Hello,

Our institute surveys the seabed around cabled observatories. We need a tracked seabed crawler, five a year for us and our partners, for depths to 3,000 m. It works in silt and salt water from 0 to 22 °C.

It carries a camera and a line laser that can look all round, with at least 45° of up-and-down travel when looking ahead. Our sampling frames, up to 120 kg in air, hang underneath on four M10 bolts, 160 mm along by 224 mm across. We want at least 0.4 m/s, and it must drive laden up our 15° loading ramp. Unladen, it may press on the mud with no more than 5 kPa.

Power and data come from a seabed junction box through our 70 m tether, 12 mm thick: 48 V on two 10 mm² cores, fused at 30 A, 100 Mbit Ethernet, and a pilot core that enables the outlet. The crawler may draw up to 1,560 W at full load.

The davit takes 450 kg including payload. The lifting point must stand a test pull of 8.4 kN straight up. For the van, tether off and lifting gear stowed, we have 1,400 mm of length, 1,200 of width and 1,000 of height. We open the machine on deck, so the electronics must come out with the lifting gear still attached. Anything that stays dry inside must pass a test at one and a half times working pressure.

We can pay about 140,000 euros each. We assume you have the usual workshop and suppliers of an offshore equipment builder: castings, welding, machining, printing, sheet work, moulding, composites, coatings and stock components.

Regards,
Marine operations

**Design reasoning**

## What the sea, the ramp and the van ask

At 3,000 m the pressure is about 300 bar, and the dry housings are to be tested at 450. I expect 280 kg in air, so 400 kg with payload.

The ramp sets the drive. With rolling resistance taken as a tenth of the load, 400 × 9.81 × (sin 15° + 0.1 cos 15°) = 1,395 N, or about 700 N a belt. The lift is 8.4 kN. On mud the limit is 5 kPa, so weight in water matters as much as weight in air.

## A frame that weighs nothing in water

The frame is bolted from polyethylene sheet and floods freely. The side plates are 20 mm thick and stand 600 mm apart. An 8 mm aluminium plate would add (2.70 − 1.03) × 8 = 13 kg/m² in the sea; 20 mm of polyethylene floats slightly. Sheet also suits the price: five machines a year are routed without moulds or welding jigs.

Polyethylene creeps under threads, so the M8 screws that hold floor, deck and cross plates go into stainless barrel nuts.

About 70 litres of syntactic foam at 0.5 g/cm³ lift some 37 kg. I estimate 53 kg in water before trimming. On two contact patches of 372 × 175 mm that is 520 N / 0.130 m² = 4.0 kPa. Without the foam it would be 6.8 kPa.

## Packing the hull

Full load is 1,560 / 48 = 32.5 A, more than the tether's fuse allows. A charger gives 17 A, and two 40 Ah packs supply the remaining 15.5 A for about five hours.

The packs stand either side of the electronics housing and just fit the hull, 572 mm over both. Behind the housing they would add 288 mm to a hull that is already about 1,190 mm long over its tether eye, and miss the van.

## Tracks with the drive out of the mud

Each belt is 175 mm wide and runs round a large front idler, two road wheels and a rear sprocket. A sprocket at ground level would put its axle at 120 mm and the drive housing's underside at 50 mm. Raised, the axle is at 240 mm and the housing clears the ground by 170 mm.

The track plates end 20 mm above the lower run, so mud can leave. Acetal wheels turn on polymer bushes and titanium axles. Disc springs push the idler forward with 670 N on each side of the wheel, take up the frame's shrinkage in cold water and yield to a stone.

## Drives that ignore the depth

A dry drive would need a shaft seal against 300 bar, and its 35 mm sealing diameter would feel 30 MPa × 962 mm² = 29 kN of thrust. I fill the drive with fluid at slightly over sea pressure instead. The housing can then be milled acetal rather than thick titanium, which also serves the price.

A sprung piston with a rolling diaphragm makes up the volume. Its effective diameter is 78 mm, so 22 mm of stroke gives 105 ml, against an estimated shrinkage of 48 ml at depth.

A bought 600 W motor at 3,250 rpm gives 1.76 N m. Through 60:1 at 70% efficiency that is 74 N m, where the ramp asks 700 N × 0.089 m = 62. A 40:1 gearbox would be faster but give only 49 N m. Peak torque is 148 N m, under the gearbox's 160. Bushes in both track plates carry the axle, which keeps belt tension off the gearbox.

A drive loses about 250 W at its rating. The aluminium motor can passes over half of it to the sea. On deck, the motor driver reads a thermistor in the winding and folds the current back.

Should the power fail on the ramp, 400 × 9.81 × (sin 15° − 0.1 cos 15°) = 637 N pulls the laden crawler back down at whoever follows it. Before release each motor needs a spring brake that closes without power; its length, its current and the added fluid have to be worked out.

## Keeping the electronics dry

The housing is a carbon-fibre tube, 200 mm outside and 170 inside. At 300 bar its inner wall sees 2 × 30 × 100² / (100² − 85²) = 216 MPa of compression. In titanium the same tube would weigh 13 kg instead of 4.6.

Titanium end rings take the caps and their O-rings. At the ring's root I estimate 220 MPa at working pressure and 330 at the test. Grade 2 titanium yields at 275, so the rings are grade 5, which yields at 828. All other titanium pieces are grade 2.

## The head

Camera and laser hang from one bar on a pan-tilt unit, in titanium pods. The moving load is about 16 kg, centred 125 mm left of the pan axis: 16 × 9.81 × 0.125 = 20 N m. A crossed roller bearing carries that, so the pan actuator gives only torque. In air, with the crawler on level ground, I estimate 3.5 N m for pan and 4.9 for tilt; each actuator is rated 8 N m and has a spring brake. Nose up on the ramp, pan asks 20 × sin 25° = 8.5 N m, so there it must stay braked; the brake's hold has to be confirmed. Both sit in fluid-filled, hard-anodised aluminium housings with a shared bellows.

## Lifting and folding

A fixed hoop with its eye at 1,367 mm would not go in the van, so the titanium bail folds aft.

Each leg takes 4.2 kN and leans in at 37°. If the upper part acts as a plain truss, the bend 62 mm above the pin sees 4.2 kN × tan 37° × 62 mm = 196 N m. On a 60 × 10 mm section, with the direct pull, that is about 203 MPa of 275. A cross rod between the two load straps takes the inward thrust. The straps are bolted through sleeves to backing plates, so the polyethylene need not hold a preload.

## Leads and tether

A sling takes the tether's pull to an eye 220 mm above the ground. The lead hangs slack beside it and is clamped to the rear plate. Wet-mate connectors serve every unit. One enable loop, through a plug on the front cap and a leak relay, shuts down packs, charger and tether outlet.

## Assembly and service

Drives are built and filled on the bench. The frame comes next, then load straps, drives and tracks. The electronics housing, head, bail and batteries follow, and the lid with its foam goes on last. Lid, batteries and housing come out aft from under the cross rod, so the bail stays on. Let go, it would fall aft on the hands in the hull, so on deck a 10 mm ball-lock pin through each leg and an ear on its load strap holds it upright without the crane. A push of 200 N at the eye puts 200 × 592 / 38 = 3.1 kN on the two pins, or 39 MPa on the holes in the 4 mm straps. Before a lift, once the hook holds the bail again, the pins come out and are stowed in the side plates.

## Check against the brief

- Width: met, 1,014 mm over the tensioner covers' screws.
- Length and height: met, about 1,260 and 900 mm, bail folded and head level and straight ahead.
- Davit: met, 400 kg by estimate.
- Payload: met, 120 kg on the given bolt pattern, between idlers and rear road wheels. In the sea the nose ahead of the idlers takes only 30 kg of it. The main plate bends to 589 N × 188 mm / 19,200 mm³ = 5.8 MPa at its drain holes; polyethylene yields above 20.
- Test pull: to be tested; the estimate at the legs' lower bend is 203 MPa of 275.
- Speed: met, 54 rpm on an 89 mm radius gives 0.5 m/s.
- Ramp: missed until the motors have their brakes. The drives have 74 N m against the 62 it asks; that is to be tested, but only with the brakes in.
- Ground pressure: 4.0 kPa by estimate; to be tested in the trimming tank.
- Supply: met, 1,560 W, if the drivers are turned down by what the motors' brakes draw and by the charger's 25 W loss. The charger takes at most 22 A of the fused 30. The tether drops 20 A × 0.24 Ω = 4.8 V, which the charger makes up.
- View: pan is met, 360°. Tilt looking ahead is about 53°, held there by the controller to keep the pods off the deck; to be tested.
- Depth, cold and silt: to be tested.
- Salt water: not shown; zinc anodes guard the aluminium, but their life and crevice corrosion of the 316 screws have to be worked out.
- Test at 1.5 times pressure: to be tested; the estimate at the end rings is 330 MPa of 828, but at the edges of the caps' ports it is 240 of 275, and in the camera pod's wall 2 × 45 × 69² / (69² − 55²) = 247. The carbon tube sees 324 MPa; its laminate's strength and collapse pressure must be known before the test.
- Service with the lifting gear on: met, lid, batteries and housing come out under the upright bail, which two pins hold.
- Price: not costed; quotes have to be added up against the 140,000 euros.

The model does not yet have the motors' spring brakes.

Three margins are thin. The tracks slip at about 420 N of tether pull and the nose lifts at 435. Running the idler back frees 90 mm of belt, and a belt change takes 88. The drive axles' bushes in the track plates keep only 0.16 mm of play in the cold at depth. Before release, a pull in the tank, a belt change and a cold run under pressure must prove them.

design.py (build123d, millimetres) builds the pieces and their assembly, and ends with product, the parts list, where each made piece names the folder of its shop programs. Its other words: bodies: what moves as one, the first standing still; joins: how the copies of a body hold; joints: a tree, each at 0 in the pose drawn; stops: copies that meet at the end of a range; couples: gears, screws, belts and cables; rolls: how it runs on the floor; springs: their two ends; cables: drawn only; order: each copy with the way it comes from, and how far; show: about six seconds of the product at work; along: threaded on before the wire is fixed; carries: the load of its use; yearly: how many are made in a year; spec: the ratings, loads, sizes and flows of such a product; drives: what moves each axis; tools: tool points with their payload. Part 1 of 4:

FILE: design.py
"""Tracked seabed crawler for 3000 m: flooded polyethylene frame, two rubber tracks, laser camera on a pan-tilt unit.

The nose points to -x and the crawler's left side is -y.
"""

from collections import defaultdict, namedtuple
from math import asin, atan2, cos, degrees, hypot, pi, radians, sin, tan

from build123d import *


LEFT, RIGHT = -1, 1
SIDES = {LEFT: "left", RIGHT: "right"}
UP, DOWN, FORE, AFT = Vector(0, 0, 1), Vector(0, 0, -1), Vector(-1, 0, 0), Vector(1, 0, 0)
ON, UNDER = (Align.CENTER, Align.CENTER, Align.MIN), (Align.CENTER, Align.CENTER, Align.MAX)

# Screws: ISO 261 pitches, ISO 273 clearance holes, ISO 4762 heads, ISO 7089 washers.
# In metal and in barrel nuts they go in with threadlocker; in plastics they engage two diameters.
PITCH = {3: 0.5, 4: 0.7, 5: 0.8, 6: 1, 8: 1.25, 10: 1.5}
TAP_DRILL = {3: 2.5, 4: 3.3, 5: 4.2, 6: 5, 8: 6.8, 10: 8.5}
CLEAR = {3: 3.4, 4: 4.5, 5: 5.5, 6: 6.6, 8: 9, 10: 11}
HEAD_D = {3: 5.5, 4: 7, 5: 8.5, 6: 10, 8: 13, 10: 16}
KEY = {3: 2.5, 4: 3, 5: 4, 6: 5, 8: 6, 10: 8}
WASHER = {5: (10, 1), 6: (12, 1.6), 8: (16, 1.6), 10: (20, 2)}
WIDE_WASHER = (10.5, 30, 2.5)  # ISO 7093
FLANGE_NUT = {6: (10, 7.3, 14.2), 8: (13, 9.4, 17.9), 10: (15, 11.4, 21.8)}  # DIN 6926: across flats, height, flange
SEAT_D, SEAT_DEPTH = 17, 10  # recess for an M8 head with its washer
M4_SEAT, M5_SEAT, M6_SEAT = (7.5, 4.5), (9.5, 5.5), (11, 7)
DIAGONALS = (45, 135, 225, 315)
LEAD = 0.8  # lead-in chamfer
SLIP = 0.1  # play of a spigot in its bore
CLOSE = 0.06  # play of a pilot or window that must stay centred
ANODE_D, ANODE_T = 20, 10  # a zinc button on each group of aluminium pieces, bonded to it by its screw

# Frame
INSIDE, SHEET, EDGE_R = 300, 20, 5
OUTSIDE = INSIDE + SHEET
TOP, HORN_TOP, TOP_REAR = 665, 692, 476
NOSE_X, HORN_X, THROAT_X, STERN_X = -503, -497, -288, 594
NOSE_BOTTOM, KEEL, STERN_BOTTOM = 195, 120, 160  # the keel starts behind the inner jack screws
SIDE_OUTLINE = [(NOSE_X, 283, 45), (THROAT_X, 318, 170), (THROAT_X, 596, 150), (HORN_X, 624, 28), (HORN_X, HORN_TOP, 38), (-245, HORN_TOP, 80),
                (-180, TOP, 80), (TOP_REAR, TOP, 20), (STERN_X, 420, 80), (STERN_X, STERN_BOTTOM, 60), (370, STERN_BOTTOM, 60), (330, KEEL, 40),
                (30, KEEL, 40), (-45, NOSE_BOTTOM, 60), (NOSE_X, NOSE_BOTTOM, 45)]
FLOOR_TOP, FLOOR_T, FLOOR_FRONT = 256, 30, -483
FLOOR_REAR = 360
FLOOR_BOLTS = [-439, -366, -250, -20, 160, 320]
FLOOR_OPENINGS = [(-295, 0, 140), (-397, -210, 95), (-397, 210, 95)]
FLOOR_DRAINS = [(-10, 0, 95), (138, 0, 95), (295, -130, 60), (295, 130, 60)]
# The 120 kg of payload bolts under the main plate, plumb under the bail and between idlers and rear road wheels.
# In the sea the nose, which lies ahead of the idlers, takes 30 kg of it at most.
PAYLOAD_X, PAYLOAD_PITCH = 30, (160, 224)
EDGE_HOLE = 32  # depth of the screws' holes in the plates' edges
BARREL, BARREL_AT = (14, 16), 20  # the M8 barrel nuts that these screws go into, and their distance from the edge
TOP_THREAD = 15  # depth of the M6 threads for accessories in the side plates' top edges
DECK_AT, DECK_SLOPE = (-393.5, 0, 653.5), 10
DECK_REAR, DECK_TIP, DECK_BOW = 92, -100, -180
DECK_BOLTS = [55 * (k - 1.5) for k in range(4)]
DECK_OPENINGS = [(-49, 62, 140), (28, -175, 60), (28, 175, 60)]
POST_X, POST_W, POST_Z = -222, 98, (600, 745)
POST_BOLTS = [(-219, 660), (-219, 618)]  # the lower one is in the right plate only
AXLE_SLOT = 34  # lets a drive down out of the frame
BULKHEAD_X, BULKHEAD_BOLTS, BULKHEAD_FOOT_Y, DADO = (-95, 223), (380, 470), 200, 4
CABLE_WAY, CABLE_WAY_D = (215, 459), 50
SHELF_Z, SHELF_X, SHELF_W = 505, (-130, 385), 578  # the lid of the battery bay, which slides aft under the cross rod with the top floats
TRANSOM_X, TRANSOM_Z, TRANSOM_BOLTS = 532, (185, SHELF_Z - 0.5), (230, 340, 410)  # its top edge carries the lid on its way out
# The tether pulls so low that the tracks slip (420 N) before the nose lifts (435 N).
TOW_T, TOW_W, TOW_BEND_R, TOW_FOOT, TOW_EYE, TOW_EYE_D = 8, 70, 16, 72, (54, 220), 30  # the eye from the transom's rear face
TOW_BOLTS = [(TOW_EYE[1] + j * 20, across) for j in (-1, 1) for across in (32, 54)]
LEAD_D, LEAD_CLAMP, LEAD_CLAMP_BOLT, LEAD_CLAMP_AT = 12, (37, 13.5, 30), 10, (60, 290)  # half a DIN 3015-1 clamp of group 1a, which holds the tether's lead

# Floats
FLOAT_T = TOP - SHELF_Z - SHEET
FLOAT_FRONT, FLOAT_LIP, FLOAT_GAP, FLOAT_R = -172, 30, 0.5, 4
FLOAT_PLAY = 1.5  # at each side, as the frame shrinks 1.4 more than the foam in cold water
LID_BOLT_Y, FLOAT_HOLE, FLOAT_SEAT = 174, 12, (26, 52)
FLOAT_BOLTS, LID_BOLTS = [(x, 0) for x in BULKHEAD_X], [(x, s * LID_BOLT_Y) for x in BULKHEAD_X for s in SIDES]
WELL = (302, 231, 88)
SHOULDER_T, SHOULDER_R, SHOULDER_HOLE, SHOULDER_SEAT = 80, 12, 9.5, (22, 30)
SHOULDER_OUTLINE = [(-160, TOP, 20), (TOP_REAR, TOP, 20), (541, 530, 60), (541, 462, 20), (-160, 462, 40)]
SHOULDER_BOLTS = [(x, 632) for x in (-71, 98, 267, 434)] + [(x, 487) for x in (-71, 98, 296, 495)]
SHOULDER_NOTCHES, NOTCH_W = (-45, 172, 384), 22
VENT_DEPTH = 4  # a groove down from the middle notch floods, vents and drains the pocket over the load strap's nuts

# Tracks
INNER_T, WHEEL_ROOM, OUTER_T = 30, 125, 25
TRACK_Y = OUTSIDE + INNER_T + WHEEL_ROOM / 2
BELT_W, BELT_T, LUG_H, CORD, LINKS = 175, 16, 24, 9, 40
FIRST_LUG = 6
HORN_Y, HORN_H = (15, 29), 14
WHEEL_W, GROOVE_W, GROOVE_DEPTH = 120, 62, 19
PLATE_SETBACK, MUD_GAP, INNER_NOSE = 6, 20, 20  # the plates inside the upper and the lower run; the inner one's nose stands back for a belt change
IDLER_R, SPROCKET_R, ROAD_R = 140, 80, 60
IDLER = (-182, LUG_H + BELT_T + IDLER_R)
SPROCKET = (448, IDLER[1] + IDLER_R - SPROCKET_R)
ROAD_WHEELS = [(x, LUG_H + BELT_T + ROAD_R) for x in (50, 190)]
TEETH, TOOTH_W, TOOTH_H = 11, 22, 14
AXLE_D, AXLE_SPIGOT, AXLE_THREAD = 30, (20, 8), 22
AXLE_BUSH = (AXLE_D, 34, 26, 42, 2)  # bore, outside, length, flange, its thickness; each flange is trapped between wheel and plate
# Its press fit, cold and depth close a bush by 0.24 in polyethylene and by 0.15 in acetal, so 0.16 of play at least is left at 3000 m. Grooves flush the silt out.
BUSH_PLAY, BUSH_PRESS, FLUSH_GROOVE, SPROCKET_PLAY = 0.4, 0.04, (3, 1), 0.15
FIXED_AXLES = [*ROAD_WHEELS, (320, 185)]  # the last is a spacer
RAIL_X, RAIL_Z, RAIL_BOLTS = (-47, 290), (289.5, IDLER[1] + IDLER_R - 0.5), [(-38, 299), (256, 299)]
# The track frame is bolted metal to metal through sleeves, with lock nuts inside the hull. The 194 N m of its overhang put 1.3 MPa under the lower washers.
TRACK_BOLTS = [(-135, 288), (325, 285), (10, 207), (75, 165), (250, 165)]
TRACK_SEAT, TRACK_HOLE, TRACK_SLEEVE, TRACK_BOLT_L = (31, 15), 14.5, (10.5, 14), 55
TRACK_GRIP = SHEET + INNER_T - TRACK_SEAT[1]
DOWEL_AT, DOWEL, DOWEL_SUNK = (-75, 262), (20, 35), 16  # with the drive's pilot it locates the track frame and takes the weight
# Tensioner, aft from the idler's axle
# Running the idler back frees 90 of belt, and lifting the horns over all wheels at once takes 2 pi x 14 = 88.
BLOCK_X, BLOCK_H, BLOCK_FLANGE, TAKE_UP, RUN_BACK = (-25, 45), 50, (70, 6), 15, 45
JACK_L, JACK_SUNK, JACK_SLOT, LOCK_NUT_T, JACK_NUT_T, JACK_WASHER = 160, 24, (12, 19), 5, 8.4, (10.5, 25, 4)
# Each stack presses with 670 N on deck, and with 310 N once cold and depth have shrunk the frame by 4.5; it gives 10 to a stone.
DISC, DISCS, STACK_FREE, STACK_FITTED = (10.2, 23, 0.9), 24, 39.6, 32
JACK_NUT_AT = BLOCK_X[1] + 2 * LOCK_NUT_T + RUN_BACK + round(STACK_FREE - STACK_FITTED)
WINDOW_END = JACK_NUT_AT + JACK_NUT_T + STACK_FITTED + 2 * JACK_WASHER[2]
JACK_END = BLOCK_X[1] - JACK_SUNK + JACK_L
GUARD_T, GUARD_OUTLINE = 4, [(-82, 28, 10), (-20, 48, 30), (165, 48, 10)]
GUARD_SCREWS = [(x, j * z) for x, z in ((-70, 17), (-6, 38), (66, 38)) for j in (-1, 1)]

# Track drive, along its axle from the side plate's inner face
MOTOR_WATTS, MOTOR_RPM, RATIO, EFFICIENCY = 600, 3250, 60, 0.7
CASE_W, CASE_L, CASE_BORE, CASE_PCD = 140, 167, 104, 123
CARRIER_T, CARRIER_PILOT, DRIVE_PCD, SPIGOT_L = 20, (70, SHEET + 5.5), 118, 12  # the pilot passes the side plate and centres the inner track plate
GEAR_FACE, GEAR_PCD, GEAR_PILOT, GEAR_FLANGE_T, GEAR_PAD = -CARRIER_T - SPIGOT_L, 87, 60, 8, 40
QUARTERS = (30, 150, 210, 330)
MOTOR_AT, MOTOR_D, MOTOR_L, MOTOR_PCD, MOTOR_SHAFT = -115, 76, 110, 60, 12
MOTOR_WAY = (92, 50)  # diameter, depth; it also clears the corners of the gearbox's input
# At its rating a drive loses 250 W. They leave through 8 W/K, over half of it the aluminium can's, so the fluid settles 31 K over the sea.
CAN_SPIGOT, CAN_BORE, CAN_D, CAN_H, CAN_LID, CAN_PCD, FLANGE_T = 96, 82, 92, 125, 20, 118, 14
FILL_AT, RELIEF_AT, CAN_ANODE = (0, 29), (0, -29), (0, -CAN_PCD / 2, FLANGE_T)
# A drive is evacuated through its relief valve's port and filled in a vacuum tank, so that the diaphragm is never pushed inside out.
# It holds 1.1 l of fluid, which shrinks 48 ml at 3000 m and grows 31 ml at the rating in water of 22 C. The rolling diaphragm gives 105 and 48 ml without rubbing:
# 0.41 bar over the sea as filled, 0.32 at depth, 0.21 and 0.49 at the stops. The relief valve opens at 0.6.
CUP_SPIGOT, CUP_D, CUP_DEPTH, CUP_FLOOR, ROD_D = 112, 100, 76, 8, 10
PISTON_D, PISTON_T, PISTON_LAND, PISTON_AT, PISTON_STROKE = 74, 24, 3, 6, (22, 10)
DIAPHRAGM_H, DIAPHRAGM_T, DIAPHRAGM_RIM, RIM_GAP, RETAINER_T, RETAINER_THREAD = 20, 0.6, 2, 1.7, 1.5, 12
BEAD, BEAD_D, BEAD_ROOM = 4, 107.5, (100, 3.2)  # the bead round the diaphragm's rim, and its room behind the cup's spigot: inner diameter, height
SPRING_WIRE, SPRING_D, SPRING_COILS, SPRING_FREE = 4, 54, 4.25, 92
FLUID_WAY = 6
SPRING_FITTED = CUP_DEPTH - PISTON_T - PISTON_AT
STUB_D, STUB_L, COLLAR, THRUST_T, THRUST_FACE = 22, 42, (46, 5), 1, -21.5
COLLAR_AT = THRUST_FACE - THRUST_T - 0.2 - COLLAR[1]
WHEEL_KEY, STUB_KEY = (8, 7, 100, 4), (6, 6, 36, 3.5)  # DIN 6885 A: width, height, length, depth in the shaft
AXLE_SEAL = (35, 47, 7)  # DIN 3760; two back to back with grease between, one against the fluid and one against sea and silt
SLEEVE_AT, SLEEVE_L, SEAL_FLOOR = -1, 26, CARRIER_PILOT[1] - 2 * AXLE_SEAL[2] - 2  # the lips run on a ceramic-coated sleeve, clear above the key seat

# Wet-mate bulkhead connectors
Port = namedtuple("Port", "thread pitch drill stud hexagon nose plug length")
SIGNAL = Port(11.11, 1.27, 9.9, 12, 19, 15, 21, 50)  # 7/16-20 UNF
POWER = Port(15.88, 1.411, 14.5, 14, 24, 20, 27, 58)  # 5/8-18 UNF
ELBOW_Z, ELBOW_L = 32, 36

# Keyed plugs inside the housings
Plug = namedtuple("Plug", "nose sunk d height")
MOTOR_PLUG, SERVO_PLUG, HARNESS_PLUG = Plug(16, 8, 20, 14), Plug(6, 5, 7, 6), Plug(22, 6, 26, 9)
MOTOR_PLUG_AT, SERVO_PLUGS_AT, HARNESS_SOCKET = (0, -20), [(s * 18, 0) for s in SIDES], (30, 30, 8)

# Control housing and batteries
TUBE_Z, TUBE_D, TUBE_BORE = 376, 200, 170
RING_COLLAR, END_PLAY = (212, 8), 2  # each end ring's collar stands this far outside its cradle and strap, and stops the housing along its axis
TUBE_X, TUBE_L = sum(BULKHEAD_X) / 2, BULKHEAD_X[1] - BULKHEAD_X[0] + SHEET + 2 * END_PLAY
RING_T, RING_BORE, RING_LAP, CAP_T, CAP_SPIGOT, CAP_PCD, PORT_PCD = 20, 154, 22, 30, 22, 183, 106  # 240 MPa at the ports' edges at 450 bar
RING_SEAL_Z, RING_LAND, BOND_LINES = -8, 12, (0.15, 1)
FRONT_PORTS = [40 * k + 30 for k in range(9)]
REAR_PORTS, VALVE_PORT = (35, 90, 145, 215, 325), 270
YOKE_HALF, YOKE_EAR, YOKE_BOLT_Y = 150, 30, 136
TRAY_T, TRAY_R, TRAY_L, TRAY_W, TRAY_TOP, TRAY_FLANGE = 5, 8, 312, 140, 8, 30  # it ends 9 short of the harness plug; 450 bar, warmth and tolerances take 2.6 of that
TRAY_SCREWS = [(y, -10) for y in (-50, 0, 50)]
TRAY_WAYS, TRAY_WAY_D, STANDOFF_D = [(x, s * y) for x, y in ((26, 43), (202, 53)) for s in SIDES], 18, 4.2
BOARD, BOARD_AT, BOARD_INSET, BOARD_LIFT = (150, 110, 1.6), 115, 6, 9
TERMINALS = {"charger": (-66, 0), "left battery": (-66, 21), "right battery": (-66, -21), "left driver": (-52, 46), "right driver": (-52, -46),
             "contactor": (66, 22), "coil": (68, 39), "lamps": (68, 0), "converter": (68, -36), "computer": (71, -18), "leak probe": (20, -51),
             "head": (-12, -48), "laser": (11, -51), "enable": (33, -51)}
BOARD_HOLES = [(i * (BOARD[0] / 2 - BOARD_INSET), j * (BOARD[1] / 2 - BOARD_INSET)) for i in (-1, 0, 1) for j in (-1, 1)]
FUSE_PEG = (-46, 23.4, 2.4)  # locates the main fuse's holder
Module = namedtuple("Module", "size spots face")  # spots: from the cap and across; face: 1 on the tray, -1 under it
MODULES = {"Computer": Module((86, 56, 24), [(258, -31)], 1), "Ethernet switch": Module((86, 56, 24), [(258, 31)], 1),
           "Motor driver": Module((76, 52, 22), [(85, -29), (85, 29)], -1), "Contactor": Module((40, 40, 42), [(180, 0)], -1),
           "Converter": Module((70, 44, 26), [(265, 24)], -1), "Charger": Module((62, 40, 14), [(265, -24)], -1), "Fan": Module((10, 40, 40), [(141, 14.5)], -1)}
EAR, EAR_T = 10, 4
BATTERY, BATTERY_Y, BATTERY_EAR, BATTERY_PORT_X = (240, 156, 170), 208, (24, 10), 95  # low enough to pass between bulkhead and cross rod
BATTERY_BOLTS = [(i * (BATTERY[0] + BATTERY_EAR[0]) / 2, j * 50) for i in (-1, 1) for j in (-1, 1)]

# Lamps and sensors
LAMP_AT, LAMP_D, LAMP_L, LAMP_W, LAMP_DIP = (0, 235, -62), 64, 96, 68, 15
LAMP_SHEET, LAMP_STRAP, LAMP_SCREW_Y, LAMP_THREAD = 3, 30, 15, 14
PROBE_D, PROBE_Y, SADDLE, SADDLE_BOLT, SADDLE_SEAT = 50, 215, (100, 33, 24), 38, (13, 9)
PROBES = {"CTD probe": 150, "Compass": 90}
CTD_SADDLES, COMPASS_AT, PROBE_PROUD = (315, 385), (60, 60), 35  # the compass hangs under the deck, 350 from belts and batteries

# Pan-tilt unit
PAN_AT, PAN, TILT, TILT_Z = (-61, -88), 23, -13, 117
FOOT_D, FOOT_PCD, COLUMN_D, COLUMN_H = 140, 118, 96, 58
SERVO_BORE, SERVO_WALL, SERVO_PCD, SERVO_FLANGE, SERVO_BODY, SERVO_SHAFT = 70, 14, 46, (69.9, 6), (54, 44), (20, 32)
# Both housings share 0.2 l of fluid through the hollow pan shaft, and a bellows keeps it at the sea's pressure
# It is evacuated and filled on the bench, with the tilt housing's bleed screw uppermost.
BELLOWS_AT, PAN_SOCKET_AT, BELLOWS_D, BELLOWS_L, SHAFT_PLUG_L = (0, 18), (0, -14), 36, 40, 10
BLEED_Y, KNUCKLE_ANODE_Y, YOKE_ANODE = -6, -44, (40, 70)
SERVO_SEAL, SERVO_WAY = (SERVO_SHAFT[0], 32, 7), 8  # DIN 3760
COVER_D, COVER_T, COVER_SPIGOT, COVER_PCD, TRUNNION = 88, 9, 10, 79, (18, 13)
TILT_BUSH = (TRUNNION[0], SERVO_SHAFT[0], 12, 26, 1)  # its flange is trapped between cover and cheek
KNUCKLE_HALF, CHEEK_Y, CHEEK_CAP_H, CHEEK_SCREW_X = 43, (44.5, 56.5), 20, 21
# A crossed roller bearing (170 N m static) takes the head's 20 N m of overhang through a bolted hub; the pan actuator gives only torque
PAN_BEARING, BEARING_TOP, PAN_NUT, HUB_PITCH, HUB_FLANGE, HUB_PCD = (30, 55, 10), 47.5, (45, 7), 1.5, (62, 8), 48
PAN_RING, PAN_SERVO_PCD, PAN_SERVO_D, PAN_SHAFT, PAN_KEY, PAN_BOTTOM = (47, 8), 62.5, 50, (17, 30), (5, 5, 16, 3), -48
HUB_O_RING = (30, 2.5)
PAN_CEILING = BEARING_TOP - PAN_BEARING[2]
PAN_SERVO_AT = PAN_CEILING - PAN_RING[1]
BAR_W, BAR_T, BAR_TOP, BAR_Y = 62, 12, 100, (-292, 218)
BAR_BOLTS = [(i * 19, j * 78) for i in (-1, 1) for j in (-1, 1)]

# Pods: each from its window rearward
Pod = namedtuple("Pod", "y z front length d bore cord cap_t spigot pcd screw step recess window aperture wall ring_pcd ring_screw module_pcd")
CAMERA = Pod(-192, 13, -121, 264, 138, 110, 3, 16, 34, 124, 6, (114, 8), (104, 20), (80, 25), 52, 60, 94, 4, 76)
LASER = Pod(155, 50, -62, 120, 66, 48, 2.5, 12, 17, 57, 3, (58, 3), (54, 9), (30, 12), 18, 29, 44, 3, 32)
WINDOW_RING_T, WINDOW_PAD, WINDOW_GLAND, BACK_UP_T = 5, 0.5, 4.4, 1
Clamp = namedtuple("Clamp", "half thick rim ear blend screw pinch hang")
CAMERA_CLAMP = Clamp(99, BAR_W, 12, 32, 8.5, 6, [(i * 16, j * 89) for i in (-1, 1) for j in (-1, 1)], [(i * 22, j * 65) for i in (-1, 1) for j in (-1, 1)])
LASER_CLAMP = Clamp(53, 46, 8, 18, 5.5, 5, [(0, j * 46) for j in (-1, 1)], [(i * 15, j * 32) for i in (-1, 1) for j in (-1, 1)])
CLAMP_WINDOW = (18, 42, -12)  # in the camera clamp's outer side: across, above the pod's axis, and aft
SPLIT = 0.5  # each half of a clamp ends this short of the middle

# Bail
STRAP_T, STRAP_X, STRAP_BOTTOM, STRAP_LUG_R = 4, (-49, 173), 535, 28
STRAP_BOLTS = [(x, z) for x in (-25, 62, 149) for z in (555, 600)]  # through sleeves in the side plate and a backing plate
STRAP_SLEEVE, BACKING_RIM, NUT_POCKET = (8.4, 12), 16, 18
BACKING_AT = [(a + b) / 2 for a, b in zip(STRAP_BOLTS[0], STRAP_BOLTS[-1])]
BACKING = [b - a + 2 * BACKING_RIM for a, b in zip(STRAP_BOLTS[0], STRAP_BOLTS[-1])]
LEG_W, LEG_T, LEG_Y, LEG_BEND_R, LEG_SLOPE, KNEE, TOE, LAP = 60, 10, 302, 20, 37, 62, -73, 60
PIVOT = (30, TOP + STRAP_T + LEG_W / 2)
EYE_Z, EYE_D, EYE_BORE, EYE_T = 592, 152, 104, 12
NECK = KNEE + (LEG_Y - EYE_T / 2) / tan(radians(LEG_SLOPE))
BRACE_Z, BRACE_T = (192, 246), 8
ROD_DIA, PIN_HEAD, PIN_SPIGOT, SUNK_HEAD = 30, (45, 6), (16, 12), 18
BAIL_BUSH = (20, 23, 11.5, 30, 1.5)
PIN_SHANK = LEG_Y + LEG_T + 0.5 - INSIDE
# On deck a pin through each leg and its strap holds the bail upright; otherwise it is stowed in the side plate.
LATCH_AT, LATCH_STOWED, LATCH_HOLE, LATCH_EAR = (-38, 6), (-200, 560), 10.5, 26  # the first from the pivot
LATCH_PIN = (10, 29, 25, 12)  # diameter, length, head, its height
LATCH_BALLS, LATCH_SEAT = (12, 20), (26, 0.5)  # diameter over the balls, their distance from the head; the head's seat in the side plate gives them play


# Sketches and features

def at(point, way=UP):
    """A place on a face whose outward normal is way."""
    return Location(Plane(origin=point, z_dir=way))


def circle_of(pcd, angles, z=0, way=UP):
    """Places on a bolt circle; angles is a list, or a count of even ones."""
    angles = [360 * k / angles for k in range(angles)] if isinstance(angles, int) else angles
    return [at((pcd / 2 * cos(radians(a)), pcd / 2 * sin(radians(a)), z), way) for a in angles]


def on_face(points, z, way=UP):
    return [at((x, y, z), way) for x, y, *_ in points]


def outline(corners):
    """A flat face through corners (x, y) or (x, y, radius)."""
    turning = sum(a[0] * b[1] - a[1] * b[0] for a, b in zip(corners, [*corners[1:], corners[0]]))
    face = Face(Wire.make_polygon([c[:2] for c in corners[::1 if turning > 0 else -1]]))
    for x, y, radius in (c for c in corners if len(c) > 2):
        face = face.fillet_2d(radius, [face.vertices().sort_by_distance((x, y, 0))[0]])
    return face


def both_ways(half):
    """Corners on one side of the y axis, followed by their mirror image."""
    return half + [(-c[0], *c[1:]) for c in half[::-1]]


def half_section(corners):
    """The section of a turned piece, through corners (diameter, z) or (diameter, z, chamfer)."""
    plain = [Vector(c[0] / 2, 0, c[1]) for c in corners]
    points = []
    for k, (corner, p) in enumerate(zip(corners, plain)):
        neighbours = plain[k - 1], plain[(k + 1) % len(plain)]
        points += [p + (q - p).normalized() * corner[2] for q in neighbours] if len(corner) > 2 else [p]
    return Face(Wire.make_polygon(points))


def ring_bore(bore, cord):
    """The inner diameter of the O-ring (90 Shore) that seals a bore, squeezed by 14 to 20%."""
    return round(bore - 1.6 * cord)


def gland(bore, cord, z, way=1):
    """Corners of an O-ring groove at z on a spigot, passed in the direction way."""
    half = way * round(0.67 * cord, 1)
    return [(bore - SLIP, z - half), (ring_bore(bore, cord), z - half), (ring_bore(bore, cord), z + half), (bore - SLIP, z + half)]


def drill(spots, d, depth):
    with Locations(*spots):
        Cylinder(d / 2, depth, align=UNDER, mode=Mode.SUBTRACT)


def bore(spots, d, depth):
    """A seat with its lead-in."""
    drill(spots, d, depth)
    with Locations(*spots):
        Cone(d / 2, d / 2 + LEAD, LEAD, align=UNDER, mode=Mode.SUBTRACT)


def tap(spots, size, depth):
    """A blind thread, drilled two pitches deeper."""
    drill(spots, size, depth)
    drill(spots, TAP_DRILL[size], depth + 2 * PITCH[size])


def recess(spots, size, depth, seat=(SEAT_D, SEAT_DEPTH)):
    """A clearance hole with a counterbore (diameter, depth)."""
    drill(spots, CLEAR[size], depth)
    drill(spots, *seat)


def tap_port(spots, port, wall):
    drill(spots, port.thread, min(port.stud + 2, wall))
    drill(spots, port.drill, wall)


def rims(part, *levels):
    """The outer edges of the lowest (0) and highest (-1) faces."""
    return [e for k in levels for f in part.faces().filter_by(Plane.XY).group_by(Axis.Z)[k] for e in f.outer_wire().edges()]


def on_edge(point, way, face):
    """A place on a plate's edge whose outward normal is way; its x looks toward the face that takes the barrel nut."""
    return Location(Plane(origin=point, x_dir=face, z_dir=way))


def barrels(spots):
    """Where the nuts of the screws at the spots stand; z looks out of the nut's hole."""
    return [spot * Pos(0, 0, -BARREL_AT) * Rot(0, 90, 0) for spot in spots]


def barrel_holes(spots, thick):
    """A hole for each screw, crossed by a blind one whose floor sets the nut on the screw's axis."""
    drill(spots, CLEAR[8], EDGE_HOLE)
    drill([seat * Pos(0, 0, thick / 2) for seat in barrels(spots)], BARREL[0], (thick + BARREL[1]) / 2)


def cut_openings(openings):
    for x, y, d in openings:
        with Locations((x, y)):
            Circle(d / 2, mode=Mode.SUBTRACT)


def mirrored(part):
    with BuildPart() as other:
        add(part)
        mirror(about=Plane.XY, mode=Mode.REPLACE)
    return other.part


DECK = Location(DECK_AT, (0, DECK_SLOPE, 0))
SIDE_SCREWS = ([((DECK * Pos(x, 0, 0)).position.X, (DECK * Pos(x, 0, 0)).position.Z) for x in DECK_BOLTS]
               + [(x, FLOOR_TOP - FLOOR_T / 2) for x in FLOOR_BOLTS] + [(x, z) for x in BULKHEAD_X for z in BULKHEAD_BOLTS]
               + [(TRANSOM_X, z) for z in TRANSOM_BOLTS])
FLOOR_EDGES = [on_edge((x, s * INSIDE, -FLOOR_T / 2), (0, s, 0), DOWN) for x in FLOOR_BOLTS for s in SIDES]
DECK_EDGES = [on_edge((x, s * INSIDE, 0), (0, s, 0), DOWN) for x in DECK_BOLTS for s in SIDES]
TRANSOM_EDGES = [on_edge((s * INSIDE, z, 0), (s, 0, 0), DOWN) for z in TRANSOM_BOLTS for s in SIDES]
BULKHEAD_EDGES = [*[on_edge((s * INSIDE, z - TUBE_Z, 0), (s, 0, 0), UP) for z in BULKHEAD_BOLTS for s in SIDES],
                  *[on_edge((s * BULKHEAD_FOOT_Y, FLOOR_TOP - DADO - TUBE_Z, 0), (0, -1, 0), UP) for s in SIDES],
                  *[on_edge((s * YOKE_BOLT_Y, -SPLIT, 0), (0, 1, 0), UP) for s in SIDES]]
LEAD_BOLTS = [(LEAD_CLAMP_AT[0] + j * LEAD_CLAMP_BOLT, LEAD_CLAMP_AT[1]) for j in (-1, 1)]
DRIVE_BOLTS = [(SPROCKET[0] + p.position.X, SPROCKET[1] + p.position.Y) for p in circle_of(DRIVE_PCD, QUARTERS)]


# Frame. Upright plates lie flat as seen from the left, the left one's outer face up.

def make_left_side_plate():
    with BuildPart() as plate:
        with BuildSketch() as shape:
            add(outline(SIDE_OUTLINE))
            with Locations(SPROCKET):
                Circle(CARRIER_PILOT[0] / 2, mode=Mode.SUBTRACT)
                Rectangle(AXLE_SLOT, SPROCKET[1], align=(Align.CENTER, Align.MAX), mode=Mode.SUBTRACT)
            fillet([v for v in shape.vertices() if abs(abs(v.X - SPROCKET[0]) - AXLE_SLOT / 2) < 0.01], 8)
        extrude(amount=SHEET)
        fillet(rims(plate, 0, -1), EDGE_R)
        recess(on_face([*SIDE_SCREWS, *DRIVE_BOLTS, POST_BOLTS[0]], SHEET), 8, SHEET)
        drill(on_face(SHOULDER_BOLTS, SHEET), 8, SHEET)
        drill(on_face(STRAP_BOLTS, SHEET), STRAP_SLEEVE[1], SHEET)
        bore(on_face([DOWEL_AT], SHEET), DOWEL[0], DOWEL_SUNK)
        drill(on_face(TRACK_BOLTS, SHEET), TRACK_HOLE, SHEET)
        drill(on_face([LATCH_STOWED], SHEET), LATCH_HOLE, SHEET)
        drill(on_face([LATCH_STOWED], SHEET), *LATCH_SEAT)
        tap([at((x, TOP, SHEET / 2), (0, 1, 0)) for x in BULKHEAD_X], 6, TOP_THREAD)
    return plate.part


def make_right_side_plate():
    with BuildPart() as plate:
        add(mirrored(make_left_side_plate()))
        recess(on_face(POST_BOLTS[1:], -SHEET, DOWN), 8, SHEET)
    return plate.part


def make_main_plate():
    with BuildPart() as plate:
        with BuildSketch():
            with Locations(((FLOOR_FRONT + FLOOR_REAR) / 2, 0)):
                Rectangle(FLOOR_REAR - FLOOR_FRONT, 2 * INSIDE)
            cut_openings(FLOOR_OPENINGS + FLOOR_DRAINS)
        extrude(amount=-FLOOR_T)
        with Locations(*[(x, 0) for x in BULKHEAD_X]):
            Box(SHEET + 0.4, 2 * INSIDE, DADO, align=UNDER, mode=Mode.SUBTRACT)
        drill(on_face([(x, s * BULKHEAD_FOOT_Y) for x in BULKHEAD_X for s in SIDES], 0), CLEAR[8], FLOOR_T)
        drill(on_face([(TUBE_X + x, s * BATTERY_Y + y) for x, y in BATTERY_BOLTS for s in SIDES], 0), 8, FLOOR_T)
        drill(on_face([(PAYLOAD_X + i * PAYLOAD_PITCH[0] / 2, s * PAYLOAD_PITCH[1] / 2) for i in (-1, 1) for s in SIDES], 0), CLEAR[10], FLOOR_T)
        barrel_holes(FLOOR_EDGES, FLOOR_T)
    return plate.part


def make_deck():
    with BuildPart() as deck:
        with BuildSketch():
            add(outline([(DECK_REAR, -INSIDE), (DECK_REAR, INSIDE), (DECK_TIP, INSIDE), (DECK_BOW, 0, 500), (DECK_TIP, -INSIDE)]))
            cut_openings(DECK_OPENINGS)
        extrude(amount=SHEET / 2, both=True)
        pan = Pos(*PAN_AT, SHEET / 2)
        bore([pan], COLUMN_D + 0.3, SHEET)
        drill([pan * p for p in circle_of(FOOT_PCD, DIAGONALS)], CLEAR[6], SHEET)
        recess(on_face([(COMPASS_AT[0], COMPASS_AT[1] + j * SADDLE_BOLT) for j in SIDES], SHEET / 2), 6, SHEET, SADDLE_SEAT)
        drill(on_face([(LAMP_AT[0], s * LAMP_AT[1] + j * LAMP_SCREW_Y) for s in SIDES for j in SIDES], SHEET / 2), 6, SHEET)
        barrel_holes(DECK_EDGES, SHEET)
    return deck.part


def make_bulkhead():
    """Across the frame, with the control tube's seat at its origin"""
    low, high = FLOOR_TOP - DADO - TUBE_Z, SHELF_Z - TUBE_Z
    with BuildPart() as plate:
        with BuildSketch():
            add(outline(both_ways([(INSIDE, low), (INSIDE, high), (YOKE_HALF + 12, high), (YOKE_HALF + 12, -SPLIT, 8)])))
            cut_openings([(0, 0, TUBE_D)] + [(s * CABLE_WAY[0], CABLE_WAY[1] - TUBE_Z, CABLE_WAY_D) for s in SIDES])
        extrude(amount=SHEET / 2, both=True)
        recess(on_face([(PROBE_Y + j * SADDLE_BOLT, z - TUBE_Z) for z in CTD_SADDLES for j in SIDES], SHEET / 2), 6, SHEET, SADDLE_SEAT)
        barrel_holes(BULKHEAD_EDGES, SHEET)
        tap([at((s * LID_BOLT_Y, high, 0), (0, 1, 0)) for s in SIDES], 10, EDGE_HOLE + 2)
    return plate.part


def arch(bore_d, rim, half, ear, blend):
    """The outline of a clamp's cap: a half ring with two ears."""
    with BuildSketch() as cap:
        Circle(bore_d / 2 + rim)
        Rectangle(2 * half, 2 * ear)
        fillet([v for v in cap.vertices() if abs(abs(v.Y) - ear) < 0.01 and abs(v.X) < half - 1], blend)
        Circle(bore_d / 2, mode=Mode.SUBTRACT)
        split(bisect_by=Plane.XZ.offset(-SPLIT), keep=Keep.BOTTOM)
    return cap.sketch


def make_tube_clamp():
    with BuildPart() as clamp:
        extrude(arch(TUBE_D, SHEET, YOKE_HALF, YOKE_EAR, 7), SHEET / 2, both=True)
        drill([at((s * YOKE_BOLT_Y, YOKE_EAR, 0), (0, 1, 0)) for s in SIDES], CLEAR[8], YOKE_EAR)
    return clamp.part


def make_float_shelf():
    with BuildPart() as shelf:
        with BuildSketch():
            with Locations((sum(SHELF_X) / 2, 0)):
                RectangleRounded(SHELF_X[1] - SHELF_X[0], SHELF_W, 10)
            with Locations(*[(TUBE_X, s * 125) for s in SIDES]):
                RectangleRounded(230, 190, 30, mode=Mode.SUBTRACT)
            cut_openings([WELL])
        extrude(amount=SHEET)
        drill(on_face(FLOAT_BOLTS, SHEET), 10, SHEET)
        drill(on_face(LID_BOLTS, SHEET), CLEAR[10], SHEET)
    return shelf.part


def make_transom():
    with BuildPart() as plate:
        with BuildSketch():
            with Locations((0, sum(TRANSOM_Z) / 2)):
                Rectangle(2 * INSIDE, TRANSOM_Z[1] - TRANSOM_Z[0])
            cut_openings([(s * 160, 330, 130) for s in SIDES] + [(0, 420, 110)])
        extrude(amount=SHEET / 2, both=True)
        drill(on_face([(-across, z) for z, across in TOW_BOLTS], SHEET / 2), CLEAR[8], SHEET)
        drill(on_face(LEAD_BOLTS, SHEET / 2), CLEAR[6], SHEET)
        barrel_holes(TRANSOM_EDGES, SHEET)
    return plate.part


TOW_OUTLINE = [(TOW_EYE[0] + TOW_W / 2, TOW_EYE[1] + j * TOW_W / 2, TOW_W / 2 - 2) for j in (-1, 1)]


def make_tether_eye():
    """An angle, bent warm, whose foot lies on the transom at x = 0"""
    half, end = TOW_T / 2, TOW_OUTLINE[0][0]
    with BuildPart() as eye:
        with BuildSketch(Plane.XZ):
            add(outline([(0, -half, TOW_BEND_R + TOW_T), (end, -half), (end, half), (TOW_T, half, TOW_BEND_R), (TOW_T, TOW_FOOT), (0, TOW_FOOT)]))
        extrude(amount=-TOW_EYE[1] - TOW_W)
        extrude(outline([*TOW_OUTLINE, *[(-1, z) for _, z, _ in TOW_OUTLINE[::-1]]]), TOW_FOOT, both=True, mode=Mode.INTERSECT)
        drill([at((*TOW_EYE, half))], TOW_EYE_D, TOW_T)
        drill([at((TOW_T, z, across), AFT) for z, across in TOW_BOLTS], CLEAR[8], TOW_T)
    return eye.part


def make_sensor_post():
    with BuildPart() as post:
        with BuildSketch():
            with Locations((POST_X, sum(POST_Z) / 2)):
                RectangleRounded(POST_W, POST_Z[1] - POST_Z[0], 8)
        extrude(amount=SHEET)
        drill(on_face(POST_BOLTS, SHEET), 8, SHEET)
        drill(on_face([(POST_X - 32, POST_Z[1] - 24)], SHEET), CLEAR[8], SHEET)
    return post.part


# Floats

FLOAT_WIDE, FLOAT_NARROW = INSIDE - FLOAT_PLAY, INSIDE - STRAP_T - FLOAT_PLAY


def top_float(half, openings=()):
    """A block between the side plates, its top at z = 0. Ahead of the load straps' rear ends it clears them and their screws, so that it slides aft."""
    front, rear, relief = half[0][0], half[-1][0], (FLOAT_FRONT - 30, STRAP_X[1] + 5)
    with BuildPart() as block:
        with BuildSketch():
            add(outline(half + [(x, -y, r) for x, y, r in half[::-1]]))
            cut_openings(openings)
        extrude(amount=-FLOAT_T)
        fillet(rims(block, -1), FLOAT_R)
        with BuildSketch(Plane.XY.offset(-FLOAT_T)):
            with Locations(*[(sum(relief) / 2, s * (FLOAT_NARROW + 14)) for s in SIDES]):
                RectangleRounded(relief[1] - relief[0], 40, 12)
        extrude(amount=88, mode=Mode.SUBTRACT)
        with Locations((SHELF_X[0], 0, -FLOAT_LIP)):
            Box(100, 2 * INSIDE, FLOAT_T, align=(Align.MAX, Align.CENTER, Align.MAX), mode=Mode.SUBTRACT)
        bolts = on_face([p for p in FLOAT_BOLTS + LID_BOLTS if front < p[0] < rear], 0)
        drill(bolts, FLOAT_HOLE, FLOAT_T)
        drill(bolts, *FLOAT_SEAT)
    return block.part


def make_front_float():
    return top_float([(FLOAT_FRONT, FLOAT_NARROW, 6), (PIVOT[0] - FLOAT_GAP, FLOAT_NARROW, 6)])


def make_rear_float():
    step = STRAP_X[1] + 6
    return top_float([(PIVOT[0] + FLOAT_GAP, FLOAT_NARROW, 6), (step, FLOAT_NARROW, 30), (step + 20, FLOAT_WIDE, 30), (TOP_REAR, FLOAT_WIDE, 6)], [WELL])


def make_left_shoulder():
    with BuildPart() as block:
        extrude(outline(SHOULDER_OUTLINE), SHOULDER_T)
        fillet(rims(block, -1), SHOULDER_R)
        with BuildSketch():
            with Locations(*[(x, TOP) for x in SHOULDER_NOTCHES]):
                SlotOverall(60, NOTCH_W, rotation=90)
        extrude(amount=12, mode=Mode.SUBTRACT)
        with Locations((SHOULDER_NOTCHES[1], TOP)):
            Box(NOTCH_W, TOP, VENT_DEPTH, align=(Align.CENTER, Align.MAX, Align.MIN), mode=Mode.SUBTRACT)
        with BuildSketch():
            with Locations(tuple(BACKING_AT)):
                RectangleRounded(BACKING[0] + 6, BACKING[1] + 6, 12)
        extrude(amount=NUT_POCKET, mode=Mode.SUBTRACT)
        drill(on_face(SHOULDER_BOLTS, SHOULDER_T), SHOULDER_HOLE, SHOULDER_T)
        drill(on_face(SHOULDER_BOLTS, SHOULDER_T), *SHOULDER_SEAT)
    return block.part


def make_right_shoulder():
    return mirrored(make_left_shoulder())


# Tracks

WRAPS = [(Vector(*IDLER), IDLER_R), (Vector(*SPROCKET), SPROCKET_R), (Vector(*ROAD_WHEELS[1]), ROAD_R)]  # clockwise, seen from the left


def loop(out, wraps=WRAPS):
    """The belt's path, out beyond the wheels' rims, starting on top of the idler."""
    normals = []
    for (a, ra), (b, rb) in zip(wraps, wraps[1:] + wraps[:1]):
        angle = atan2((b - a).Y, (b - a).X) + pi / 2 - asin((ra - rb) / (b - a).length)
        normals.append(Vector(cos(angle), sin(angle)))
    edges = []
    for k, normal in enumerate(normals):
        (a, ra), (b, rb) = wraps[k], wraps[(k + 1) % 3]
        start, end = a + normal * (ra + out), b + normal * (rb + out)
        edges += [Edge.make_line(start, end), Edge.make_tangent_arc(end, end - start, b + normals[(k + 1) % 3] * (rb + out))]
    return edges


CORD_PATH = loop(CORD)
BELT_PITCH = sum(e.length for e in CORD_PATH) / LINKS
TOOTH_PHASE = 90 - degrees((FIRST_LUG + 14.5 * BELT_PITCH - CORD_PATH[0].length) / (SPROCKET_R + CORD))


def link_at(count):
    """A place on the belt's inner face, count pitches along it: x along, y outward."""
    run = (FIRST_LUG + count * BELT_PITCH) % (LINKS * BELT_PITCH)
    for edge in CORD_PATH:
        if run <= edge.length:
            along = edge.tangent_at(run / edge.length)
            return Location(edge.position_at(run / edge.length), (0, 0, degrees(atan2(along.Y, along.X)))) * Pos(0, -CORD)
        run -= edge.length


def make_belt():
    with BuildPart() as belt:
        extrude(Face(Wire(loop(BELT_T)), [Wire(loop(0))]), BELT_W / 2, both=True)
        window = outline(both_ways([(17.5, -4), (17, 1), (12, BELT_T + 1)]))
        extrude([link_at(k + 0.5) * window for k in range(LINKS)], TOOTH_W / 2 + 2, both=True, mode=Mode.SUBTRACT)
        lug = outline(both_ways([(12, BELT_T - 3), (4, BELT_T + LUG_H)]))
        for s in SIDES:
            extrude([link_at(k) * Pos(0, 0, -s * 18) * lug for k in range((s + 1) // 2, LINKS, 2)], BELT_W / 2 + 18, dir=(0, 0, s))
        horn = outline(both_ways([(10, 2), (4, -HORN_H)]))
        for s in SIDES:
            extrude([link_at(k) * Pos(0, 0, s * HORN_Y[0]) * horn for k in range(LINKS)], HORN_Y[1] - HORN_Y[0], dir=(0, 0, s))
    return belt.part


def track_plate(thick, nose=0):
    """The wheels' side is z = 0. The gap over the lower run lets mud and stones out."""
    x, z = IDLER
    wraps = [(Vector(x + nose, z + (MUD_GAP - PLATE_SETBACK) / 2), IDLER_R - (MUD_GAP + PLATE_SETBACK) / 2),
             (Vector(*SPROCKET), SPROCKET_R - PLATE_SETBACK), (Vector(*ROAD_WHEELS[1]), ROAD_R - MUD_GAP)]
    front = BLOCK_X[0] - TAKE_UP - 6
    ways = [(front, WINDOW_END, BLOCK_H + 0.4, 6, thick), (front - 6, BLOCK_X[1] + RUN_BACK + 12, BLOCK_FLANGE[0] + 1, 6, BLOCK_FLANGE[1]),
            (WINDOW_END - 10, JACK_END + RUN_BACK + 6, JACK_SLOT[0], 5.5, JACK_SLOT[1])]
    with BuildPart() as plate:
        extrude(Face(Wire(loop(0, wraps))), thick, dir=UP)
        for start, end, height, radius, depth in ways:
            with BuildSketch():
                with Locations((x + (start + end) / 2, z)):
                    RectangleRounded(end - start, height, radius)
            extrude(amount=depth, mode=Mode.SUBTRACT)
        bore(on_face([SPROCKET], 0, DOWN), AXLE_BUSH[1], thick)
        bore(on_face(FIXED_AXLES, 0, DOWN), AXLE_SPIGOT[0], AXLE_SPIGOT[1] + 0.5)
        recess(on_face(FIXED_AXLES + RAIL_BOLTS, thick), 8, thick, (SEAT_D, SEAT_DEPTH + thick - OUTER_T))
    return plate.part


def make_left_outer_plate():
    with BuildPart() as plate:
        add(track_plate(OUTER_T))
        tap(on_face([(IDLER[0] + x, IDLER[1] + z) for x, z in GUARD_SCREWS], OUTER_T), 5, 14)
    return plate.part


def make_right_outer_plate():
    return mirrored(make_left_outer_plate())


def make_right_inner_plate():
    with BuildPart() as plate:
        add(track_plate(INNER_T, INNER_NOSE))
        bore(on_face([SPROCKET], INNER_T), CARRIER_PILOT[0], CARRIER_PILOT[1] - SHEET + 0.5)
        bore(on_face([DOWEL_AT], INNER_T), DOWEL[0], DOWEL[1] - DOWEL_SUNK + 1)
        drill(on_face(TRACK_BOLTS, 0, DOWN), TRACK_HOLE, INNER_T)
        drill(on_face(TRACK_BOLTS, 0, DOWN), *TRACK_SEAT)
    return plate.part


def make_left_inner_plate():
    return mirrored(make_right_inner_plate())


def make_tension_block():
    """Slides in a track plate's window, the idler's axle at its origin"""
    with BuildPart() as block:
        for height, thick in ((BLOCK_FLANGE[0], BLOCK_FLANGE[1] - 0.2), (BLOCK_H, OUTER_T)):
            with BuildSketch():
                with Locations((sum(BLOCK_X) / 2, 0)):
                    RectangleRounded(BLOCK_X[1] - BLOCK_X[0], height, 3)
            extrude(amount=thick)
        bore([at((0, 0, 0), DOWN)], AXLE_SPIGOT[0], AXLE_SPIGOT[1] + 0.5)
        recess([at((0, 0, OUTER_T))], 8, OUTER_T)
        tap([at((BLOCK_X[1], 0, OUTER_T / 2), AFT)], 10, JACK_SUNK + 3)
    return block.part


def make_tensioner_cover():
    """Shuts the outer plate's window, the idler's axle at its origin."""
    with BuildPart() as cover:
        extrude(outline(GUARD_OUTLINE + [(x, -z, r) for x, z, r in GUARD_OUTLINE[::-1]]), GUARD_T, dir=UP)
        drill(on_face(GUARD_SCREWS, GUARD_T), CLEAR[5], GUARD_T)
    return cover.part


def make_belt_rail():
    """Carries the upper run and spaces the track plates"""
    (x0, x1), (z0, z1) = RAIL_X, RAIL_Z
    with BuildPart() as rail:
        with Locations(((x0 + x1) / 2, 0, z0)):
            Box(x1 - x0, WHEEL_ROOM, z1 - z0, align=ON)
        fillet(rims(rail, -1), 6)
        with Locations(((x0 + x1) / 2, 0, z1)):
            Box(x1 - x0, GROOVE_W, GROOVE_DEPTH, align=UNDER, mode=Mode.SUBTRACT)
        tap([at((x, s * WHEEL_ROOM / 2, z), (0, s, 0)) for x, z in RAIL_BOLTS for s in SIDES], 8, 26)
    return rail.part


def grooved_wheel(radius):
    half = [(AXLE_BUSH[1], WHEEL_W / 2, LEAD), (2 * radius, WHEEL_W / 2, 2), (2 * radius, GROOVE_W / 2), (2 * (radius - GROOVE_DEPTH), GROOVE_W / 2)]
    return half_section(half + [(d, -z, *c) for d, z, *c in half[::-1]])


def make_idler():
    with BuildPart() as wheel:
        revolve(grooved_wheel(IDLER_R), Axis.Z)
        drill(circle_of(146, 6, WHEEL_W / 2), 60, WHEEL_W)
    return wheel.part


def make_road_wheel():
    with BuildPart() as wheel:
        revolve(grooved_wheel(ROAD_R), Axis.Z)
    return wheel.part


def make_sprocket():
    """Two drums carry the belt, and the teeth between them enter its windows"""
    root, tip, groove = 2 * SPROCKET_R, 2 * (SPROCKET_R + TOOTH_H), 2 * (SPROCKET_R - GROOVE_DEPTH)
    half = [(AXLE_D, WHEEL_W / 2, LEAD), (root - 0.6, WHEEL_W / 2, 2), (root - 0.6, GROOVE_W / 2), (groove, GROOVE_W / 2), (groove, TOOTH_W / 2)]
    with BuildPart() as wheel:
        revolve(half_section(half + [(d, -z, *c) for d, z, *c in half[::-1]]), Axis.Z)
        with BuildSketch() as teeth:
            with PolarLocations(0, TEETH):
                add(outline([(SPROCKET_R - 3, -10.5), (tip / 2 + 1, -4), (tip / 2 + 1, 4), (SPROCKET_R - 3, 10.5)]))
            Circle(SPROCKET_R)
            Circle(tip / 2, mode=Mode.INTERSECT)
            fillet([v for v in teeth.vertices() if abs(hypot(v.X, v.Y) - SPROCKET_R) < 0.01], 8.5)
            Circle(groove / 2, mode=Mode.SUBTRACT)
        extrude(amount=TOOTH_W / 2, both=True)
        Box(KEYWAY_TO, WHEEL_KEY[0], WHEEL_W, align=(Align.MIN, Align.CENTER, Align.CENTER), mode=Mode.SUBTRACT)
    return wheel.part


KEYWAY_TO = AXLE_D / 2 + WHEEL_KEY[1] - WHEEL_KEY[3] + 0.3
JOURNAL, SPROCKET_SEAT = AXLE_D - BUSH_PLAY, AXLE_D - SPROCKET_PLAY

def make_fixed_axle():
    """For idlers and road wheels, and as a spacer"""
    end = WHEEL_ROOM / 2 + AXLE_SPIGOT[1]
    half = [(0, end), (AXLE_SPIGOT[0] - SLIP, end, LEAD), (AXLE_SPIGOT[0] - SLIP, WHEEL_ROOM / 2), (JOURNAL, WHEEL_ROOM / 2, LEAD)]
    with BuildPart() as axle:
        revolve(half_section(half + [(d, -z, *c) for d, z, *c in half[::-1]]), Axis.Z)
        tap([at((0, 0, s * end), (0, 0, s)) for s in SIDES], 8, AXLE_THREAD)
    return axle.part


# Track drive: z runs outward along the axle and y is up

KEY_SEATS = [(WHEEL_KEY, SPROCKET_SEAT, TRACK_Y - INSIDE), (STUB_KEY, STUB_D - 0.04, COLLAR_AT - STUB_L / 2)]
INNER_JOURNAL = (SLEEVE_AT + SLEEVE_L, TRACK_Y - INSIDE - WHEEL_W / 2)


def make_drive_axle():
    stub, seat, end = STUB_D - 0.04, AXLE_D + 0.04, TRACK_Y - INSIDE + WHEEL_ROOM / 2 + OUTER_T - 1
    start, wheel = INNER_JOURNAL
    with BuildPart() as axle:
        revolve(half_section([(0, COLLAR_AT - STUB_L), (stub, COLLAR_AT - STUB_L, LEAD), (stub, COLLAR_AT), (COLLAR[0], COLLAR_AT, 0.5),
                              (COLLAR[0], COLLAR_AT + COLLAR[1], 0.5), (AXLE_SEAL[0], COLLAR_AT + COLLAR[1]), (AXLE_SEAL[0], SLEEVE_AT), (seat, SLEEVE_AT),
                              (seat, start - 1), (JOURNAL, start), (JOURNAL, wheel), (SPROCKET_SEAT, wheel + 1), (SPROCKET_SEAT, wheel + WHEEL_W - 1),
                              (JOURNAL, wheel + WHEEL_W), (JOURNAL, end, 1.5), (0, end)]), Axis.Z)
        for (width, height, length, depth), d, z in KEY_SEATS:
            with BuildSketch(Plane.YZ.offset(round(d) / 2 - depth)):
                with Locations((0, z)):
                    SlotOverall(length, width, rotation=90)
            extrude(amount=height, mode=Mode.SUBTRACT)
    return axle.part


def make_seal_carrier():
    spigot, (pilot, out) = CASE_BORE - SLIP, CARRIER_PILOT
    with BuildPart() as carrier:
        revolve(half_section([(GEAR_PILOT, GEAR_FACE, LEAD), (spigot, GEAR_FACE, 1), *gland(CASE_BORE, 3, GEAR_FACE + SPIGOT_L / 2), (spigot, -CARRIER_T),
                              (CASE_W, -CARRIER_T, 0.5), (CASE_W, 0, 0.5), (pilot - CLOSE, 0), (pilot - CLOSE, out, LEAD), (AXLE_SEAL[1], out, LEAD),
                              (AXLE_SEAL[1], SEAL_FLOOR), (AXLE_SEAL[0] + 2, SEAL_FLOOR), (AXLE_SEAL[0] + 2, THRUST_FACE), (GEAR_PILOT, THRUST_FACE)]), Axis.Z)
        recess(circle_of(CASE_PCD, 6), 6, CARRIER_T, M6_SEAT)
        drill(circle_of(DRIVE_PCD, QUARTERS), 8, CARRIER_T)
        tap(circle_of(GEAR_PCD, QUARTERS, GEAR_FACE, DOWN), 6, 14)
        for length, depth in ((CASE_W, 2), (GEAR_PILOT + 20, 5)):  # leads the fluid past the gearbox's flange and pilot to the lip seal
            with BuildSketch(Plane.XY.offset(GEAR_FACE)):
                SlotOverall(length, FLUID_WAY, rotation=90)
            extrude(amount=depth, mode=Mode.SUBTRACT)
    return carrier.part


CAN_SEAT = Pos(0, CASE_W / 2, MOTOR_AT) * Rot(-90, 0, 0)
CUP_SEAT = Pos(0, 0, -CARRIER_T - CASE_L) * Rot(0, 180, 0)


def make_gear_housing():
    """Its inner half has the cup's bore, so that the diaphragm's rim lies on it over its whole width."""
    ends = [Pos(0, 0, -CARRIER_T), CUP_SEAT]
    with BuildPart() as case:
        with BuildSketch(Plane.XY.offset(-CARRIER_T)):
            add(outline(both_ways([(CASE_W / 2, -CASE_W / 2, 40), (CASE_W / 2, CASE_W / 2)])))
        extrude(amount=-CASE_L)
        bore(ends[:1], CASE_BORE, CASE_L / 2)
        bore([CUP_SEAT], CUP_SPIGOT, SPIGOT_L + RIM_GAP)
        bore([CUP_SEAT * Pos(0, 0, -SPIGOT_L - RIM_GAP)], CAN_BORE, CASE_L / 2)
        bore([CAN_SEAT], CAN_SPIGOT, SPIGOT_L + 0.5)
        drill([CAN_SEAT], *MOTOR_WAY)
        tap([end * p for end in ends for p in circle_of(CASE_PCD, 6)], 6, 19)
        tap([CAN_SEAT * p for p in circle_of(CAN_PCD, DIAGONALS)], 6, 18)
    return case.part


def flanged_cup(spigot, flange, outside, height, floor, hole=0):
    """A cup that stands on its flange; spigot."""
    return half_section([(CAN_BORE, -SPIGOT_L, 1), *spigot, (flange, 0, 0.5), (flange, FLANGE_T, 1), (outside, FLANGE_T), (outside, height, 3),
                         (hole, height), (hole, height - floor), (CAN_BORE, height - floor)])


def make_motor_can():
    """The warm fluid rises into it and gives its heat to the sea."""
    spigot = [(CAN_SPIGOT - SLIP, -SPIGOT_L, 1), *gland(CAN_SPIGOT, 3, -SPIGOT_L / 2), (CAN_SPIGOT - SLIP, 0)]
    with BuildPart() as can:
        revolve(flanged_cup(spigot, CASE_W - 2, CAN_D, CAN_H, CAN_LID), Axis.Z)
        drill(circle_of(CAN_PCD, DIAGONALS, FLANGE_T), CLEAR[6], FLANGE_T)
        tap_port([at((0, 0, CAN_H))], POWER, CAN_LID)
        drill([at((*FILL_AT, CAN_H))], 10, CAN_LID)
        tap_port([at((*RELIEF_AT, CAN_H))], SIGNAL, CAN_LID)
        drill([at(CAN_ANODE)], 6, FLANGE_T)
    return can.part


CUP_H = CUP_DEPTH + CUP_FLOOR - SPIGOT_L
CLIP_AT = CUP_DEPTH + CUP_FLOOR - PISTON_AT + PISTON_STROKE[0]


def make_compensator_cup():
    """Its spigot squeezes the diaphragm's rim against the gear housing by 15%, and the bead, which is trapped behind the step, by 20%."""
    step = BEAD_ROOM[1] - RIM_GAP - SPIGOT_L
    spigot = [(BEAD_ROOM[0], -SPIGOT_L, 0.3), (BEAD_ROOM[0], step), (CUP_SPIGOT - SLIP, step, 0.5), (CUP_SPIGOT - SLIP, 0)]
    with BuildPart() as cup:
        revolve(flanged_cup(spigot, CASE_W, CUP_D, CUP_H, CUP_FLOOR, ROD_D + 0.5), Axis.Z)
        drill(circle_of(CASE_PCD, 6, FLANGE_T), CLEAR[6], FLANGE_T)
        drill(circle_of(66, 4, CUP_H), 7, CUP_FLOOR)  # lets the sea in behind the piston
    return cup.part


def make_compensator_piston():
    """The diaphragm rolls on its skirt. Its rod shows the fluid's level; the spring's guide and the clip are its stops."""
    guide, boss, land = SPRING_D - 2 * SPRING_WIRE - 2, PISTON_T + SPRING_FITTED - PISTON_STROKE[1], CAN_BORE - 0.6
    with BuildPart() as piston:
        revolve(half_section([(0, 0), (PISTON_D, 0, 1.5), (PISTON_D, PISTON_T - PISTON_LAND), (land, PISTON_T - PISTON_LAND, 0.5), (land, PISTON_T, 0.5), (guide, PISTON_T), (guide, boss, 1),
                              (ROD_D, boss), (ROD_D, CLIP_AT), (8, CLIP_AT), (8, CLIP_AT + 1.05), (ROD_D, CLIP_AT + 1.05), (ROD_D, CLIP_AT + 5, LEAD), (0, CLIP_AT + 5)]), Axis.Z)
        tap([at((0, 0, 0), DOWN)], 5, RETAINER_THREAD)
    return piston.part


RIM_SQUEEZE = (DIAPHRAGM_RIM - RIM_GAP) / 2


def make_diaphragm():
    """A top hat, rolled back over the piston's head; z = 0 is the end of the cup's spigot."""
    # It is one moulding with its rim, which is drawn apart because it stays clamped while the rest moves
    bore_r, skirt, t = CAN_BORE / 2, PISTON_D / 2, DIAPHRAGM_T
    bend = (bore_r - skirt) / 2 - 0.1
    fold = (DIAPHRAGM_H + PISTON_AT) / 2 + bend
    with BuildPart() as diaphragm:
        with BuildSketch(Plane.XZ):
            add(outline([(CLEAR[5] / 2, PISTON_AT), (skirt, PISTON_AT), (skirt, fold, bend), (bore_r, fold, bend), (bore_r, 0), (bore_r - t, 0),
                         (bore_r - t, fold - t, bend - t), (skirt + t, fold - t, bend - t), (skirt + t, PISTON_AT - t), (CLEAR[5] / 2, PISTON_AT - t)]))
        revolve(axis=Axis.Z)
    return diaphragm.part


def make_diaphragm_rim():
    """The flat flange and its bead, as moulded."""
    with BuildPart() as rim:
        with BuildSketch(Plane.XZ):
            with Locations((CAN_BORE / 2, 0)):
                Rectangle((BEAD_D - CAN_BORE) / 2, DIAPHRAGM_RIM, align=Align.MIN)
            with Locations((BEAD_D / 2, RIM_SQUEEZE + BEAD_ROOM[1] / 2)):
                Circle(BEAD / 2)
        revolve(axis=Axis.Z)
    return rim.part


def sleeve(inside, outside, length):
    with BuildPart() as tube:
        with BuildSketch():
            Circle(outside / 2)
            if inside:
                Circle(inside / 2, mode=Mode.SUBTRACT)
        extrude(amount=length)
    return tube.part


def make_compensator_spring():
    return sleeve(SPRING_D - 2 * SPRING_WIRE, SPRING_D, SPRING_FITTED)


GEAR_INPUT = Pos(0, GEAR_PAD, MOTOR_AT) * Rot(-90, 0, 0)
OUTPUT_D, OUTPUT_END, PINION_D, PINION_L = 38, MOTOR_AT - 12, 22, 30
